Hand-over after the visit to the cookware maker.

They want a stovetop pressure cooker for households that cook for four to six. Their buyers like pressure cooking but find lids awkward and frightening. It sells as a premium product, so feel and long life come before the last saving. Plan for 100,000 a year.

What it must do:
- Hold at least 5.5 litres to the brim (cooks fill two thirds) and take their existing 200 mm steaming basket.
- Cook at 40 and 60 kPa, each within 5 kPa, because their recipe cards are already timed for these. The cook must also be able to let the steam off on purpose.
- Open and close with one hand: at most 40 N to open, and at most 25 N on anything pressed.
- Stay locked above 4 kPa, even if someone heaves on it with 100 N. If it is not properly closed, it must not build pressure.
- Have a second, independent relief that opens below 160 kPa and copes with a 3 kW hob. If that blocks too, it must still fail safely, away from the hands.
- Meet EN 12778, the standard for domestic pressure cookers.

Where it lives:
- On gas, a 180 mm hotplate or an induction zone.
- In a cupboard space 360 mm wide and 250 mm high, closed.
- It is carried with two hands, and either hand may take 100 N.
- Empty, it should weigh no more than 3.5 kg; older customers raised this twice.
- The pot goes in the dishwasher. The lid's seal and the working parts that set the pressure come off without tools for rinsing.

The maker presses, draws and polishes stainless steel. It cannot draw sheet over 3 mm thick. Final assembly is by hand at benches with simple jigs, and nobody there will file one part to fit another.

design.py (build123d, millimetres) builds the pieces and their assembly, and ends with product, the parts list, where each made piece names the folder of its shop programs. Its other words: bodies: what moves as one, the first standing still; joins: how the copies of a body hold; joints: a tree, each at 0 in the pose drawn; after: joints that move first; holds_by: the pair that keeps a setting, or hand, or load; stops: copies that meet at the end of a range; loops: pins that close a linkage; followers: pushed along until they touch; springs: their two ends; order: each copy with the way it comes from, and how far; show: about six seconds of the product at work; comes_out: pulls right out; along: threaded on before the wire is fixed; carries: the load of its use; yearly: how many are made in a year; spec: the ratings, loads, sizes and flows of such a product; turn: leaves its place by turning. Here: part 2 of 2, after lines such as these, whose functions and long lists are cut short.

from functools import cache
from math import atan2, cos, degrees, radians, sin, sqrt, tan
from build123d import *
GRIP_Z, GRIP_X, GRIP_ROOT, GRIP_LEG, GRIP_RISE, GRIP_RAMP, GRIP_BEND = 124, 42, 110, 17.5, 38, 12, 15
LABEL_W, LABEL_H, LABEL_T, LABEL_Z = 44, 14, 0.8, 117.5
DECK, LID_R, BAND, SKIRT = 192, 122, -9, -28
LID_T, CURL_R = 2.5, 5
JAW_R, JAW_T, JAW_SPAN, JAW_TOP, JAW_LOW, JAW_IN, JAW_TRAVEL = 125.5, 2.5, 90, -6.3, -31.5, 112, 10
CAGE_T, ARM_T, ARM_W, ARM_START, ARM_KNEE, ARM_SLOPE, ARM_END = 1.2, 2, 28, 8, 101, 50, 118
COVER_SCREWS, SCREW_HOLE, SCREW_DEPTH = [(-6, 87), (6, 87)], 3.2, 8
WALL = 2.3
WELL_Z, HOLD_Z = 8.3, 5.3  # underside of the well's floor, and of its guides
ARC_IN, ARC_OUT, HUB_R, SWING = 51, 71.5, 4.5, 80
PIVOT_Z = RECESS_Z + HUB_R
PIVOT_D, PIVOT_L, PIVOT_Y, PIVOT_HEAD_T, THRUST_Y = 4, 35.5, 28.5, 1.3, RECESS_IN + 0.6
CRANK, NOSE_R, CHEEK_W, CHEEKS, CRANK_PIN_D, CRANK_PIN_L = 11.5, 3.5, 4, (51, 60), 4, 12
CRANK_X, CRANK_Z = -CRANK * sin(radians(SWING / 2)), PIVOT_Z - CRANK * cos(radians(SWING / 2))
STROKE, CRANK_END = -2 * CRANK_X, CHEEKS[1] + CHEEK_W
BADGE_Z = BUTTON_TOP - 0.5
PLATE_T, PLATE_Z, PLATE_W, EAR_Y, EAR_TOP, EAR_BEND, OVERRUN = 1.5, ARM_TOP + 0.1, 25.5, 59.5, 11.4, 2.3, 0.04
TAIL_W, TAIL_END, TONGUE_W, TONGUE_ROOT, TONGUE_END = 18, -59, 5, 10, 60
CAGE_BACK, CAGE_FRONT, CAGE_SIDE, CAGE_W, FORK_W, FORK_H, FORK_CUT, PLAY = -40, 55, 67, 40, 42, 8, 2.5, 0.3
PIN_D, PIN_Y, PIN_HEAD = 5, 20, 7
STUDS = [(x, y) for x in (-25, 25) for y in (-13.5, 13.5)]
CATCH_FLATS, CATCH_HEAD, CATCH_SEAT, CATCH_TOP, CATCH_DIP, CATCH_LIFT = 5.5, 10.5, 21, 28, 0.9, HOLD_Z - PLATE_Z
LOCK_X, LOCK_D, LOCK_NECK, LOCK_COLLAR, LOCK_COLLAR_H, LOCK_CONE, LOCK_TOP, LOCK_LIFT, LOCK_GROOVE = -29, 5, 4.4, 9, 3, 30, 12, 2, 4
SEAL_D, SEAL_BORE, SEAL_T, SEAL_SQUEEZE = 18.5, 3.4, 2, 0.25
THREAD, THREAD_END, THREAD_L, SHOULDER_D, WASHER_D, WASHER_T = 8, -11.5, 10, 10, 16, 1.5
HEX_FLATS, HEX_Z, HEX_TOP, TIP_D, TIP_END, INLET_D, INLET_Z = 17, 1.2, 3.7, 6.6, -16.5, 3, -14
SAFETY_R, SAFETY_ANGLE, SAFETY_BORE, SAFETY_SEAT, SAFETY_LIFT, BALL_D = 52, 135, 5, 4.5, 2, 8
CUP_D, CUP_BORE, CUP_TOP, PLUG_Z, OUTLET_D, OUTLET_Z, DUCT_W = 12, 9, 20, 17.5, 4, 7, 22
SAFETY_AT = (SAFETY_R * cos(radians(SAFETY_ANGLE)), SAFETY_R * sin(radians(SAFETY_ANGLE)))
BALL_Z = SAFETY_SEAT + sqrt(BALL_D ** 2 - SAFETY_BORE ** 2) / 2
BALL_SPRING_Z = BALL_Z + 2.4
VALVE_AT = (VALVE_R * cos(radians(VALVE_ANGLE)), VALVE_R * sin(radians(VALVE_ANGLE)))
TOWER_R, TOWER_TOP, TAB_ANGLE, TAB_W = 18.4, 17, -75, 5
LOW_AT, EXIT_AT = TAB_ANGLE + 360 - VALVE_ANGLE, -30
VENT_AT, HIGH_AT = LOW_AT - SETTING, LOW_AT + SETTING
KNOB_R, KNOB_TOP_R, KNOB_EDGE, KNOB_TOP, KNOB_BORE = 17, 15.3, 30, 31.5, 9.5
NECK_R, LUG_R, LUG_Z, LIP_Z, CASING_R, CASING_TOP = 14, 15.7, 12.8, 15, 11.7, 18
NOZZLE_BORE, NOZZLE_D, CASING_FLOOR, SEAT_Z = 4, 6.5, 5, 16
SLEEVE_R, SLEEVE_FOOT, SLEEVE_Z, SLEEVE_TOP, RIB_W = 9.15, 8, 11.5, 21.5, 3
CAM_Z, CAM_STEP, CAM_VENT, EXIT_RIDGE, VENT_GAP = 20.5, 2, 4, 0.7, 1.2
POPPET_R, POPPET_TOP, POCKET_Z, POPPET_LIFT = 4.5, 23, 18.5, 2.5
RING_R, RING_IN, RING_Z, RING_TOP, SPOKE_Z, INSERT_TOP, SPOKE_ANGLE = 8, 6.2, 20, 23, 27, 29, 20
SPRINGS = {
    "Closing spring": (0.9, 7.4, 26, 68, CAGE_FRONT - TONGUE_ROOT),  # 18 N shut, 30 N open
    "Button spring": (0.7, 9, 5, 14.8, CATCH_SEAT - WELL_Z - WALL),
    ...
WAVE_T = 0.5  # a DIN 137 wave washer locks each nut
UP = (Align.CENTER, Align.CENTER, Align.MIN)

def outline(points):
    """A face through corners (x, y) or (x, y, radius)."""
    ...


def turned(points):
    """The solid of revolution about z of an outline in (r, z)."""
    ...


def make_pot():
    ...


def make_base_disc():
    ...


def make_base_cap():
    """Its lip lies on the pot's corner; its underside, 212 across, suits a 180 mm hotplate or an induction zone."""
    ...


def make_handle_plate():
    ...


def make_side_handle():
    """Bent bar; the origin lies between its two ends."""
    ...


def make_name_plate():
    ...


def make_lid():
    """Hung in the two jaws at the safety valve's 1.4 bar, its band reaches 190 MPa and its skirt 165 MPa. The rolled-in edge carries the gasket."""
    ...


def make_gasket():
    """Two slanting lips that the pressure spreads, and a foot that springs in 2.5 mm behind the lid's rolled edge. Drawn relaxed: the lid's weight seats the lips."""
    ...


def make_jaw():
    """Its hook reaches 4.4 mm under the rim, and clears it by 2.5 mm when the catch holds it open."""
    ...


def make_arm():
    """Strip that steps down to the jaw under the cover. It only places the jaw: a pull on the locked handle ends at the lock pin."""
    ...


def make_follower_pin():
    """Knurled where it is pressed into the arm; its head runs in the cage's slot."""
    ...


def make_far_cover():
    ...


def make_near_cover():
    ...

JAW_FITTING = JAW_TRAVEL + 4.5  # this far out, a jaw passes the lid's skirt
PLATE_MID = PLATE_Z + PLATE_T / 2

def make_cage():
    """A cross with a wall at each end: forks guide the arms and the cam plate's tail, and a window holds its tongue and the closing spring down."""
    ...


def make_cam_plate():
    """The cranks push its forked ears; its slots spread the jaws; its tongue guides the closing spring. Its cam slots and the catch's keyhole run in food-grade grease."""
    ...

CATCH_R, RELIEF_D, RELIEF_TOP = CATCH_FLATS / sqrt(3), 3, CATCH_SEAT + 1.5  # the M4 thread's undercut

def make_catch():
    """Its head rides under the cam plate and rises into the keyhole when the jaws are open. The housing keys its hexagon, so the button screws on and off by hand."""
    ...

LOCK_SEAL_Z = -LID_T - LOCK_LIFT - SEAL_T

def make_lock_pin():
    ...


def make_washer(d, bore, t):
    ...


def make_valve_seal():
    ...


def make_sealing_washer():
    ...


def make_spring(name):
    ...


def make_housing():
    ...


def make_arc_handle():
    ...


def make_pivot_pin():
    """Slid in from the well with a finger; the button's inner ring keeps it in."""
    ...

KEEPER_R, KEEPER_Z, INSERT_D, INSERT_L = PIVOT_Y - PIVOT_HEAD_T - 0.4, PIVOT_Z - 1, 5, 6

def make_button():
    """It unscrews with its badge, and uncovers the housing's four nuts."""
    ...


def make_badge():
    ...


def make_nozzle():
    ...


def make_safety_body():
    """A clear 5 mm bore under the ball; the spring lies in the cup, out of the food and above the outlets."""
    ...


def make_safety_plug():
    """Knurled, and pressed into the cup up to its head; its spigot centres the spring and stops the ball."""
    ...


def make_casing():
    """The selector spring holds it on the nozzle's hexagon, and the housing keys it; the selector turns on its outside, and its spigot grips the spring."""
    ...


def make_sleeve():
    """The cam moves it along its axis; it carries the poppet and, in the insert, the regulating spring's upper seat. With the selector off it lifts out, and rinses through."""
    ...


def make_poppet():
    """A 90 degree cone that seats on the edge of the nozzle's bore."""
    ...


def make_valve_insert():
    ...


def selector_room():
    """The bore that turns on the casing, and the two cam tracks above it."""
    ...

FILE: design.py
@cache
def make_selector():
    """The tab points along +x."""
    base = TOWER_TOP + 0.3
    with BuildPart() as selector:
        with BuildSketch(Plane.XZ):
            add(outline([(12.5, KNOB_TOP - 0.4), (18, KNOB_TOP - 0.9, 3), (25, 23, 5), (24.7, 8, 1.5), (20.6, 8, 1), (19.6, base), (12.5, base)]))
        extrude(amount=TAB_W, both=True)
        for side in (1, -1):  # the tab's flanks lean in from the parting
            with BuildSketch(Plane.YZ.offset(12)):
                add(outline([(side * y, z) for y, z in ((TAB_W / 2, base), (TAB_W / 2 - 0.4, base + 15), (9, base + 15), (9, base - 15), (TAB_W / 2 - 0.4, base - 15))]))
            extrude(amount=15, mode=Mode.SUBTRACT)
        add(turned([(KNOB_BORE + 0.25, LUG_Z), (NECK_R - 0.1, LUG_Z), (NECK_R, base), (KNOB_R, base), (KNOB_TOP_R, KNOB_EDGE, 0.6), (KNOB_BORE + 0.6, KNOB_TOP, 0.5), (KNOB_BORE, KNOB_TOP - 2)]))
        with BuildSketch(Plane.XY.offset(LUG_Z)):  # bayonet lugs
            Rectangle(6, 2 * LUG_R)
            Circle(LUG_R, mode=Mode.INTERSECT)
        extrude(amount=LIP_Z - LUG_Z)
        add(selector_room(), mode=Mode.SUBTRACT)
        with Locations((-13, 0, KNOB_EDGE + 0.1)):
            Box(2.6, 0.8, 2, align=UP, mode=Mode.SUBTRACT)  # index mark
    return selector.part


# ---------------------------------------------------------------- bought parts
def make_nut(d, flats, height):
    with BuildPart() as nut:
        with BuildSketch():
            RegularPolygon(flats / 2, 6, major_radius=False)
        extrude(amount=height)
        Hole(d / 2)
    return nut.part


def make_wave_washer(d, bore):
    """Drawn flat."""
    return make_washer(d, bore, WAVE_T)


def make_weld_stud():
    with BuildPart() as stud:
        add(turned([(0, 0), (2.75, 0), (2.75, 0.8), (2, 0.8), (2, 16), (0, 16)]))
    return stud.part


def make_cover_screw():
    with BuildPart() as screw:
        add(turned([(0, -9.5), (0.3, -9.5), (1.45, -7.2), (1.45, 0), (2.75, 0), (2.75, 1.4), (1.8, 2.4), (0, 2.4)]))
    return screw.part


def make_insert():
    with BuildPart() as insert:
        with Locations((0, 0, -INSERT_L)):
            add(make_washer(INSERT_D, 4, INSERT_L))
    return insert.part


def make_ball():
    with BuildPart() as ball:
        Sphere(BALL_D / 2)
    return ball.part


def make_crank_pin():
    with BuildPart() as pin:
        Cylinder(CRANK_PIN_D / 2, CRANK_PIN_L, rotation=(90, 0, 0))
    return pin.part


if __name__ == "__main__":
    deck = Pos(0, 0, DECK)
    sides = [Rot(0, 0, 0), Rot(0, 0, 180)]  # far, near
    valve, safety = deck * Pos(*VALVE_AT), deck * Location(SAFETY_AT, SAFETY_ANGLE + 90)
    dial, lock, vented, unseated = valve * Rot(0, 0, TAB_ANGLE), deck * Pos(LOCK_X, 0), Pos(0, 0, CAM_VENT), Pos(0, 0, VENT_GAP)
    plate, grip, jaw, arm, pin = make_handle_plate(), make_side_handle(), make_jaw(), make_arm(), make_follower_pin()
    washer, bush_nut, nut = make_sealing_washer(), make_nut(THREAD, 13, 6.8), make_nut(4, 7, 3.2)
    bush_wave, wave = make_wave_washer(16, 8.4), make_wave_washer(9, 4.3)
    assembly = Compound(children=[
        Location() * make_pot(),  # Pot-1
        Location() * make_base_disc(),  # Base disc-1
        Location() * make_base_cap(),  # Base cap-1
        *[s * Pos(0, 0, GRIP_Z) * Rot(0, a, 0) * Pos(GRIP_X, GRIP_ROOT) * plate for s in sides for a in (0, 180)],  # Handle plate
        *[s * Pos(0, GRIP_ROOT, GRIP_Z) * grip for s in sides],  # Side handle
        Pos(0, 0, LABEL_Z) * make_name_plate(),  # Name plate-1
        deck * make_lid(),  # Lid-1
        deck * make_gasket(),  # Gasket-1
        *[deck * Pos(*at) * make_weld_stud() for at in STUDS],  # Weld stud
        deck * make_cage(),  # Cage-1
        *[deck * s * jaw for s in sides],  # Jaw
        *[deck * s * arm for s in sides],  # Arm
        *[deck * s * Pos(0, PIN_Y) * pin for s in sides],  # Follower pin
        deck * make_far_cover(),  # Far cover-1
        deck * make_near_cover(),  # Near cover-1
        *[deck * s * Pos(*at, CAGE_T) * Rot(180, 0, 0) * make_cover_screw() for s in sides for at in COVER_SCREWS],  # Cover screw
        deck * make_cam_plate(),  # Cam plate-1
        deck * Pos(TONGUE_ROOT, 0, PLATE_MID) * Rot(0, 90, 0) * make_spring("Closing spring"),  # Closing spring-1
        deck * make_housing(),  # Housing-1
        *[deck * Pos(*at, WELL_Z + WALL) * wave for at in STUDS],  # Housing washer
        *[deck * Pos(*at, WELL_Z + WALL + WAVE_T) * nut for at in STUDS],  # Housing nut
        deck * make_arc_handle(),  # Arc handle-1
        *[deck * Pos(CRANK_X, side * (CHEEKS[0] + CRANK_END) / 2, CRANK_Z) * make_crank_pin() for side in (1, -1)],  # Crank pin
        *[deck * s * Pos(0, PIVOT_Y, PIVOT_Z) * Rot(-90, 0, 0) * make_pivot_pin() for s in sides],  # Pivot pin
        deck * make_catch(),  # Catch-1
        deck * Pos(0, 0, WELL_Z + WALL) * make_spring("Button spring"),  # Button spring-1
        deck * make_button(),  # Button-1
        deck * Pos(0, 0, CATCH_SEAT) * Rot(180, 0, 0) * make_insert(),  # Button insert-1
        deck * Pos(0, 0, BADGE_Z) * make_badge(),  # Badge-1
        lock * make_lock_pin(),  # Lock pin-1
        lock * Pos(0, 0, LOCK_SEAL_Z) * make_valve_seal(),  # Valve seal-1
        *[at * Pos(0, 0, (HEX_Z - WASHER_T) / 2) * washer for at in (valve, safety)],  # Sealing washer
        *[at * Pos(0, 0, -LID_T - WAVE_T) * bush_wave for at in (valve, safety)],  # Valve washer
        *[at * Pos(0, 0, -LID_T - WAVE_T) * Rot(180, 0, 0) * bush_nut for at in (valve, safety)],  # Valve nut
        valve * make_nozzle(),  # Nozzle-1
        dial * make_casing(),  # Casing-1
        valve * Pos(0, 0, CASING_FLOOR) * make_spring("Selector spring"),  # Selector spring-1
        dial * vented * make_sleeve(),  # Sleeve-1
        valve * unseated * make_poppet(),  # Poppet-1
        valve * unseated * Pos(0, 0, POCKET_Z) * make_spring("Regulating spring"),  # Regulating spring-1
        valve * vented * Rot(0, 0, SPOKE_ANGLE) * make_valve_insert(),  # Valve insert-1
        dial * make_selector(),  # Selector-1
        safety * make_safety_body(),  # Safety body-1
        safety * Pos(0, 0, BALL_Z) * make_ball(),  # Safety ball-1
        safety * Pos(0, 0, BALL_SPRING_Z) * make_spring("Safety spring"),  # Safety spring-1
        safety * make_safety_plug(),  # Safety plug-1
    ])


def made(name, material, finish, **more):
    return {name: {"folder": name.lower().replace(" ", "_"), "material": material, "finish": finish, **more}}


def bought(name, what, **more):
    return {name: {"bought": what, "material": "stainless steel 304", "finish": "stainless steel", **more}}


def thread(d, pitch, z0, z1):
    return [{"male": True, "d": d, "pitch": pitch, "from": [0, 0, z0], "to": [0, 0, z1]}]


def on_deck(x, y, z):
    return [x, y, DECK + z]


def put(*copies, way=(0, 0, 1), travel=50):
    return {"put": list(copies), "from": list(way), "travel": travel}


def copies(name, *numbers):
    return [f"{name}-{n}" for n in numbers]


STEEL, HARD, NYLON, BRIGHT, SATIN, BLACK = "stainless steel 304", "stainless steel 420", "PA6-GF30", "chrome", "stainless steel", "#242426 plastic"
X, Y, Z, DOWN = [1, 0, 0], [0, 1, 0], [0, 0, 1], [0, 0, -1]
JAWS = [(1, "far", 1), (2, "near", -1)]
JAW_SET = {n: [f"Jaw-{n}", f"Arm-{n}", f"Follower pin-{n}", f"{side.title()} cover-1", *copies("Cover screw", 2 * n - 1, 2 * n)] for n, side, _ in JAWS}
OPEN, LOCKED = {"handle": SWING}, {"lock": LOCK_LIFT + SEAL_SQUEEZE}
COOKING = {"selector": HIGH_AT, **LOCKED}
PLATE_TILT = 30  # so tilted, the cam plate goes in with its spring clear over the catch

product = {
    "name": "Pressure cooker, 6 litres",
    "yearly": 100000,
    "pieces": {
        **made("Pot", STEEL, BRIGHT), **made("Base disc", "aluminium 1050-H14", "aluminium"), **made("Base cap", "stainless steel 430", SATIN),
        **made("Handle plate", STEEL, BRIGHT), **made("Side handle", STEEL, BRIGHT), **made("Name plate", STEEL, BRIGHT),
        **made("Lid", STEEL, BRIGHT), **made("Gasket", "silicone", "light grey rubber"), **made("Jaw", STEEL, BRIGHT),
        **made("Cage", STEEL, SATIN), **made("Arm", STEEL, SATIN), **made("Follower pin", STEEL, SATIN), **made("Cam plate", HARD, SATIN),
        **made("Far cover", NYLON, BLACK), **made("Near cover", NYLON, BLACK), **made("Housing", NYLON, BLACK),
        **made("Arc handle", NYLON, BLACK), **made("Pivot pin", HARD, SATIN), **made("Button", NYLON, BLACK), **made("Badge", STEEL, SATIN),
        **made("Catch", HARD, SATIN, threads=thread(4, 0.7, RELIEF_TOP, CATCH_TOP)), **made("Lock pin", "aluminium 5052-H32", "aluminium"),
        **made("Valve seal", "silicone", "light grey rubber"), **made("Sealing washer", "silicone", "light grey rubber"),
        **made("Nozzle", STEEL, SATIN, threads=thread(THREAD, 1, THREAD_END, THREAD_END + THREAD_L)), **made("Poppet", STEEL, BRIGHT),
        **made("Casing", "PPSU", BLACK), **made("Sleeve", "PPSU", BLACK), **made("Valve insert", "PPSU", "#e0301a plastic"), **made("Selector", "bakelite", BLACK),
        **made("Safety body", STEEL, SATIN, threads=thread(THREAD, 1, THREAD_END, THREAD_END + THREAD_L)), **made("Safety plug", STEEL, SATIN),
        **{key: value for name in SPRINGS for key, value in made(name, STEEL, SATIN).items()},
        **bought("Weld stud", "weld stud ISO 13918 PT M4x16 A2", grams=1.7, threads=thread(4, 0.7, 1.5, 16)),
        **bought("Housing nut", "ISO4032 M4"), **bought("Valve nut", "ISO4032 M8x1"),
        **bought("Housing washer", "DIN137 M4"), **bought("Valve washer", "DIN137 M8"),
        **bought("Cover screw", "TAPPING 2.9x9.5"), **bought("Safety ball", "BALL 8"), **bought("Crank pin", "grooved pin ISO 8740 4x12 A2", grams=1.2),
        "Button insert": {"bought": "INSERT M4x6"},
    },
    "bodies": {
        "pot": ["Pot-1"],
        "lid": ["Lid-1", "Gasket-1", "Cage-1", "Housing-1", "Nozzle-1", "Casing-1", "Safety body-1", "Safety plug-1", *copies("Weld stud", 1, 2, 3, 4), *copies("Housing nut", 1, 2, 3, 4),
                *copies("Housing washer", 1, 2, 3, 4), *copies("Sealing washer", 1, 2), *copies("Valve washer", 1, 2), *copies("Valve nut", 1, 2),
                "Closing spring-1", "Button spring-1", "Selector spring-1", "Safety spring-1"],
        "handle": ["Arc handle-1", *copies("Pivot pin", 1, 2), *copies("Crank pin", 1, 2)],
        "cam plate": ["Cam plate-1"],
        **{f"{side} jaw": JAW_SET[n] for n, side, _ in JAWS},
        "button": ["Catch-1", "Button-1", "Button insert-1", "Badge-1"],
        "lock": ["Lock pin-1", "Valve seal-1"],
        "selector": ["Selector-1"],
        "sleeve": ["Sleeve-1", "Valve insert-1", "Regulating spring-1"],
        "poppet": ["Poppet-1"],
        "safety": ["Safety ball-1"],
    },

    "joins": [
        ["Base disc-1", "Pot-1", "braze"], ["Base cap-1", "Base disc-1", "braze"], ["Base cap-1", "Pot-1", "braze"],  # aluminium-silicon filler and flux
        *[[c, "Pot-1", "weld"] for c in [*copies("Handle plate", 1, 2, 3, 4), "Name plate-1"]],  # spot welds
        *[[f"Side handle-{(n + 1) // 2}", f"Handle plate-{n}", "weld"] for n in (1, 2, 3, 4)],  # resistance butt welds
        *[[c, "Lid-1", "weld"] for c in copies("Weld stud", 1, 2, 3, 4)],  # capacitor discharge
        *[[f"Arm-{n}", f"Jaw-{n}", "weld"] for n in (1, 2)],  # TIG fillets, in a jig that sets the hook's reach
        *[[f"Follower pin-{n}", f"Arm-{n}", "press"] for n in (1, 2)],
        *[[f"Crank pin-{n}", "Arc handle-1", "press"] for n in (1, 2)],
        ["Gasket-1", "Lid-1", "press"], ["Valve seal-1", "Lock pin-1", "press"],  # sprung in or stretched on by hand
        ["Safety plug-1", "Safety body-1", "press"], ["Button insert-1", "Button-1", "press"], ["Badge-1", "Button-1", "glue"],
        ["Valve insert-1", "Sleeve-1", "weld"],  # ultrasonic
    ],

    "joints": [
        {"name": "lid", "type": "slide", "on": "pot", "moves": "lid", "at": on_deck(0, 0, 0), "axis": Z, "range": [0, 60], "after": OPEN, "comes_out": True, "holds_by": "hand"},
        {"name": "handle", "type": "hinge", "on": "lid", "moves": "handle", "at": on_deck(0, 0, PIVOT_Z), "axis": [0, -1, 0], "range": [0, SWING], "after": {"lock": 0}},
        {"name": "cam plate", "type": "slide", "on": "lid", "moves": "cam plate", "at": on_deck(0, 0, PLATE_MID), "axis": X, "range": [0, STROKE]},
        *[{"name": f"{side} jaw", "type": "slide", "on": "lid", "moves": f"{side} jaw", "at": on_deck(0, s * PIN_Y, CAGE_T), "axis": [0, s, 0], "range": [0, JAW_TRAVEL]} for _, side, s in JAWS],
        {"name": "button", "type": "slide", "on": "lid", "moves": "button", "at": on_deck(0, 0, WELL_Z), "axis": Z, "range": [-CATCH_DIP, CATCH_LIFT], "after": OPEN},  # up, it holds the jaws open until a hand presses it
        {"name": "lock", "type": "slide", "on": "lid", "moves": "lock", "at": on_deck(LOCK_X, 0, 0), "axis": Z, "range": [0, LOCK_LIFT + SEAL_SQUEEZE], "holds_by": "load"},
        {"name": "selector", "type": "hinge", "on": "lid", "moves": "selector", "at": on_deck(*VALVE_AT, TOWER_TOP), "axis": DOWN, "range": [EXIT_AT, HIGH_AT], "holds_by": ["Sleeve-1", "Selector-1"]},
        {"name": "sleeve", "type": "slide", "on": "lid", "moves": "sleeve", "at": on_deck(*VALVE_AT, SLEEVE_Z), "axis": Z, "range": [-CAM_VENT - 0.4, 0]},
        {"name": "poppet", "type": "slide", "on": "lid", "moves": "poppet", "at": on_deck(*VALVE_AT, SEAT_Z), "axis": Z, "range": [-VENT_GAP, POPPET_LIFT - VENT_GAP]},
        {"name": "safety", "type": "slide", "on": "lid", "moves": "safety", "at": on_deck(*SAFETY_AT, 0), "axis": Z, "range": [0, SAFETY_LIFT], "holds_by": "load"},
    ],
    "stops": [
        {"joint": "handle", "at": 0, "between": ["Arc handle-1", "Housing-1"]},
        {"joint": "handle", "at": SWING, "between": ["Arc handle-1", "Housing-1"]},
        *[{"joint": "selector", "at": a, "between": ["Selector-1", "Sleeve-1"]} for a in (EXIT_AT, HIGH_AT)],
    ],
    "loops": [
        {"type": "slot", "between": ["cam plate", "handle"], "at": on_deck(CRANK_X, EAR_Y - PLATE_T / 2, CRANK_Z), "axis": Y, "along": Z},
        *[{"type": "slot", "between": ["cam plate", f"{side} jaw"], "at": on_deck(0, s * PIN_Y, PLATE_MID), "axis": Z, "along": [-STROKE, s * JAW_TRAVEL, 0]} for _, side, s in JAWS],
    ],
    "followers": [
        {"joint": "sleeve", "between": ["Sleeve-1", "Selector-1"], "toward": 1},
        {"joint": "poppet", "between": ["Poppet-1", "Sleeve-1"], "toward": -1},  # the sleeve lifts it only at vent; at the two settings the steam does
    ],
    "springs": [
        {"copy": "Closing spring-1", "from": ["cam plate", on_deck(TONGUE_ROOT, 0, PLATE_MID)], "to": ["lid", on_deck(CAGE_FRONT, 0, PLATE_MID)]},
        {"copy": "Button spring-1", "from": ["lid", on_deck(0, 0, WELL_Z + WALL)], "to": ["button", on_deck(0, 0, CATCH_SEAT)]},
        {"copy": "Selector spring-1", "from": ["lid", on_deck(*VALVE_AT, CASING_FLOOR)], "to": ["sleeve", on_deck(*VALVE_AT, SLEEVE_Z + CAM_VENT)]},
        {"copy": "Regulating spring-1", "from": ["poppet", on_deck(*VALVE_AT, POCKET_Z + VENT_GAP)], "to": ["sleeve", on_deck(*VALVE_AT, SPOKE_Z + CAM_VENT)]},
        {"copy": "Safety spring-1", "from": ["safety", on_deck(*SAFETY_AT, BALL_SPRING_Z)], "to": ["lid", on_deck(*SAFETY_AT, PLUG_Z)]},
    ],
    "order": [
        *[{"group": f"{side} handle", "steps": [{"put": [f"Side handle-{n}"]}, put(*copies("Handle plate", 2 * n - 1, 2 * n), way=[0, -s, 0])]} for n, side, s in JAWS],
        {"group": "pot", "steps": [
            {"put": ["Pot-1"]}, put("Base disc-1", way=DOWN), put("Base cap-1", way=DOWN),
            put("Name plate-1", way=[0, -1, 0]), *[put(f"@{side} handle", way=[0, s, 0]) for _, side, s in JAWS]]},
        *[{"group": f"{side} jaw", "steps": [
            {"put": [f"Arm-{n}"]}, put(f"Follower pin-{n}", way=DOWN), put(f"Jaw-{n}", way=DOWN), put(JAW_SET[n][3]), put(*JAW_SET[n][4:], way=DOWN)]} for n, side, _ in JAWS],
        {"group": "safety valve", "steps": [{"put": ["Safety body-1"]}, put("Safety ball-1"), put("Safety spring-1"), put("Safety plug-1")]},
        {"group": "button", "steps": [{"put": ["Button-1"]}, put("Button insert-1", way=DOWN), put("Badge-1")]},
        {"group": "arc handle", "steps": [{"put": ["Arc handle-1"]}, *[put(f"Crank pin-{n}", way=[0, s, 0], travel=25) for n, _, s in JAWS]]},
        {"group": "cam plate", "steps": [{"put": ["Cam plate-1"]}, put("Closing spring-1", way=X)]},
        {"group": "cartridge", "steps": [{"put": ["Sleeve-1"]}, put("Poppet-1"), put("Regulating spring-1"), put("Valve insert-1")]},
        {"group": "housing", "steps": [
            {"put": ["Housing-1"]}, put("@arc handle"),
            *[{"put": [f"Pivot pin-{n}"], "path": [[0, -s * (PIVOT_Y + PIVOT_L / 2), 0], [0, 0, 30]]} for n, _, s in JAWS]]},
        {"put": ["Lid-1"]}, put(*copies("Weld stud", 1, 2, 3, 4)), put(*copies("Sealing washer", 1, 2)),
        put("Nozzle-1"), put("@safety valve"), put(*copies("Valve washer", 1, 2), way=DOWN), put(*copies("Valve nut", 1, 2), way=DOWN),
        put("Cage-1"), put("Lock pin-1", "Catch-1"), put("Valve seal-1", way=DOWN), put("Gasket-1", way=DOWN),
        put("@pot", way=DOWN),  # the pot holds the lid while the drive goes on
        # Food-grade grease (NSF H1, steam-proof, to 150 C) on the follower pins, their slots in cage and cam plate, the arms' slides and the catch; the lock pin stays dry
        *[{"put": [f"@{side} jaw"], "path": [[0, s * JAW_FITTING, 0], [0, 0, 60]]} for _, side, s in JAWS],
        {**put("@cam plate", way=[-cos(radians(PLATE_TILT)), 0, sin(radians(PLATE_TILT))], travel=70), "turn": {"at": on_deck(CAGE_FRONT, 0, PLATE_MID), "axis": Y, "angle": PLATE_TILT}},  # tongue first, then swung down
        put("Casing-1"), put("@housing"), put(*copies("Housing washer", 1, 2, 3, 4)), put(*copies("Housing nut", 1, 2, 3, 4)),
        put("Button spring-1"), put("@button"),
        put("Selector spring-1"), put("@cartridge"), {**put("Selector-1"), "turn": {"at": on_deck(*VALVE_AT, 0), "axis": Z, "angle": -EXIT_AT}},  # as the cook does after washing them
    ],
    "carries": [{"on": ["Pot-1"], "newtons": 60}],
    "spec": {
        "size": [2 * LID_R, 325, 225], "grams": 4400,
        "loads": [{"in": "Pot-1", "bar": 1.5}, {"in": "Lid-1", "bar": 1.5}, {"joint": "handle", "newtons": 100}, {"on": "Side handle-1", "newtons": 100, "way": Z}],
        "flows": [
            {"of": "steam", "bar": 0.6, "in": on_deck(*VALVE_AT, THREAD_END + 1), "out": on_deck(VALVE_AT[0], VALVE_AT[1] + 4, KNOB_EDGE - 0.5), "bore": 1,
             "open": {"selector": VENT_AT, **LOCKED}, "shut": COOKING},
            {"of": "steam", "bar": 0.6, "in": on_deck(LOCK_X, 0, -15), "out": on_deck(LOCK_X, 7, 2.2), "open": {"selector": HIGH_AT, "lock": 0}, "shut": COOKING},
            {"of": "steam", "bar": 1.5, "in": on_deck(*SAFETY_AT, THREAD_END + 1), "out": on_deck(SAFETY_AT[0] - 3.8, SAFETY_AT[1] + 3.8, OUTLET_Z),
             "open": {"safety": SAFETY_LIFT, **COOKING}, "shut": {"safety": 0, **COOKING}},  # it opens at 1.4 bar
        ],
    },
    "show": [
        {"move": {"selector": HIGH_AT}, "seconds": 0.8}, {"move": LOCKED, "seconds": 0.3}, {"move": {"selector": 0}, "seconds": 0.8}, {"move": {"lock": 0}, "seconds": 0.3},
        {"move": OPEN, "seconds": 1}, {"move": {"button": CATCH_LIFT}, "seconds": 0.2}, {"move": {"lid": 60}, "seconds": 0.9}, {"move": {"lid": 0}, "seconds": 0.9},
        {"move": {"button": 0}, "seconds": 0.4}, {"move": {"handle": 0}, "seconds": 0.6},
    ],
}
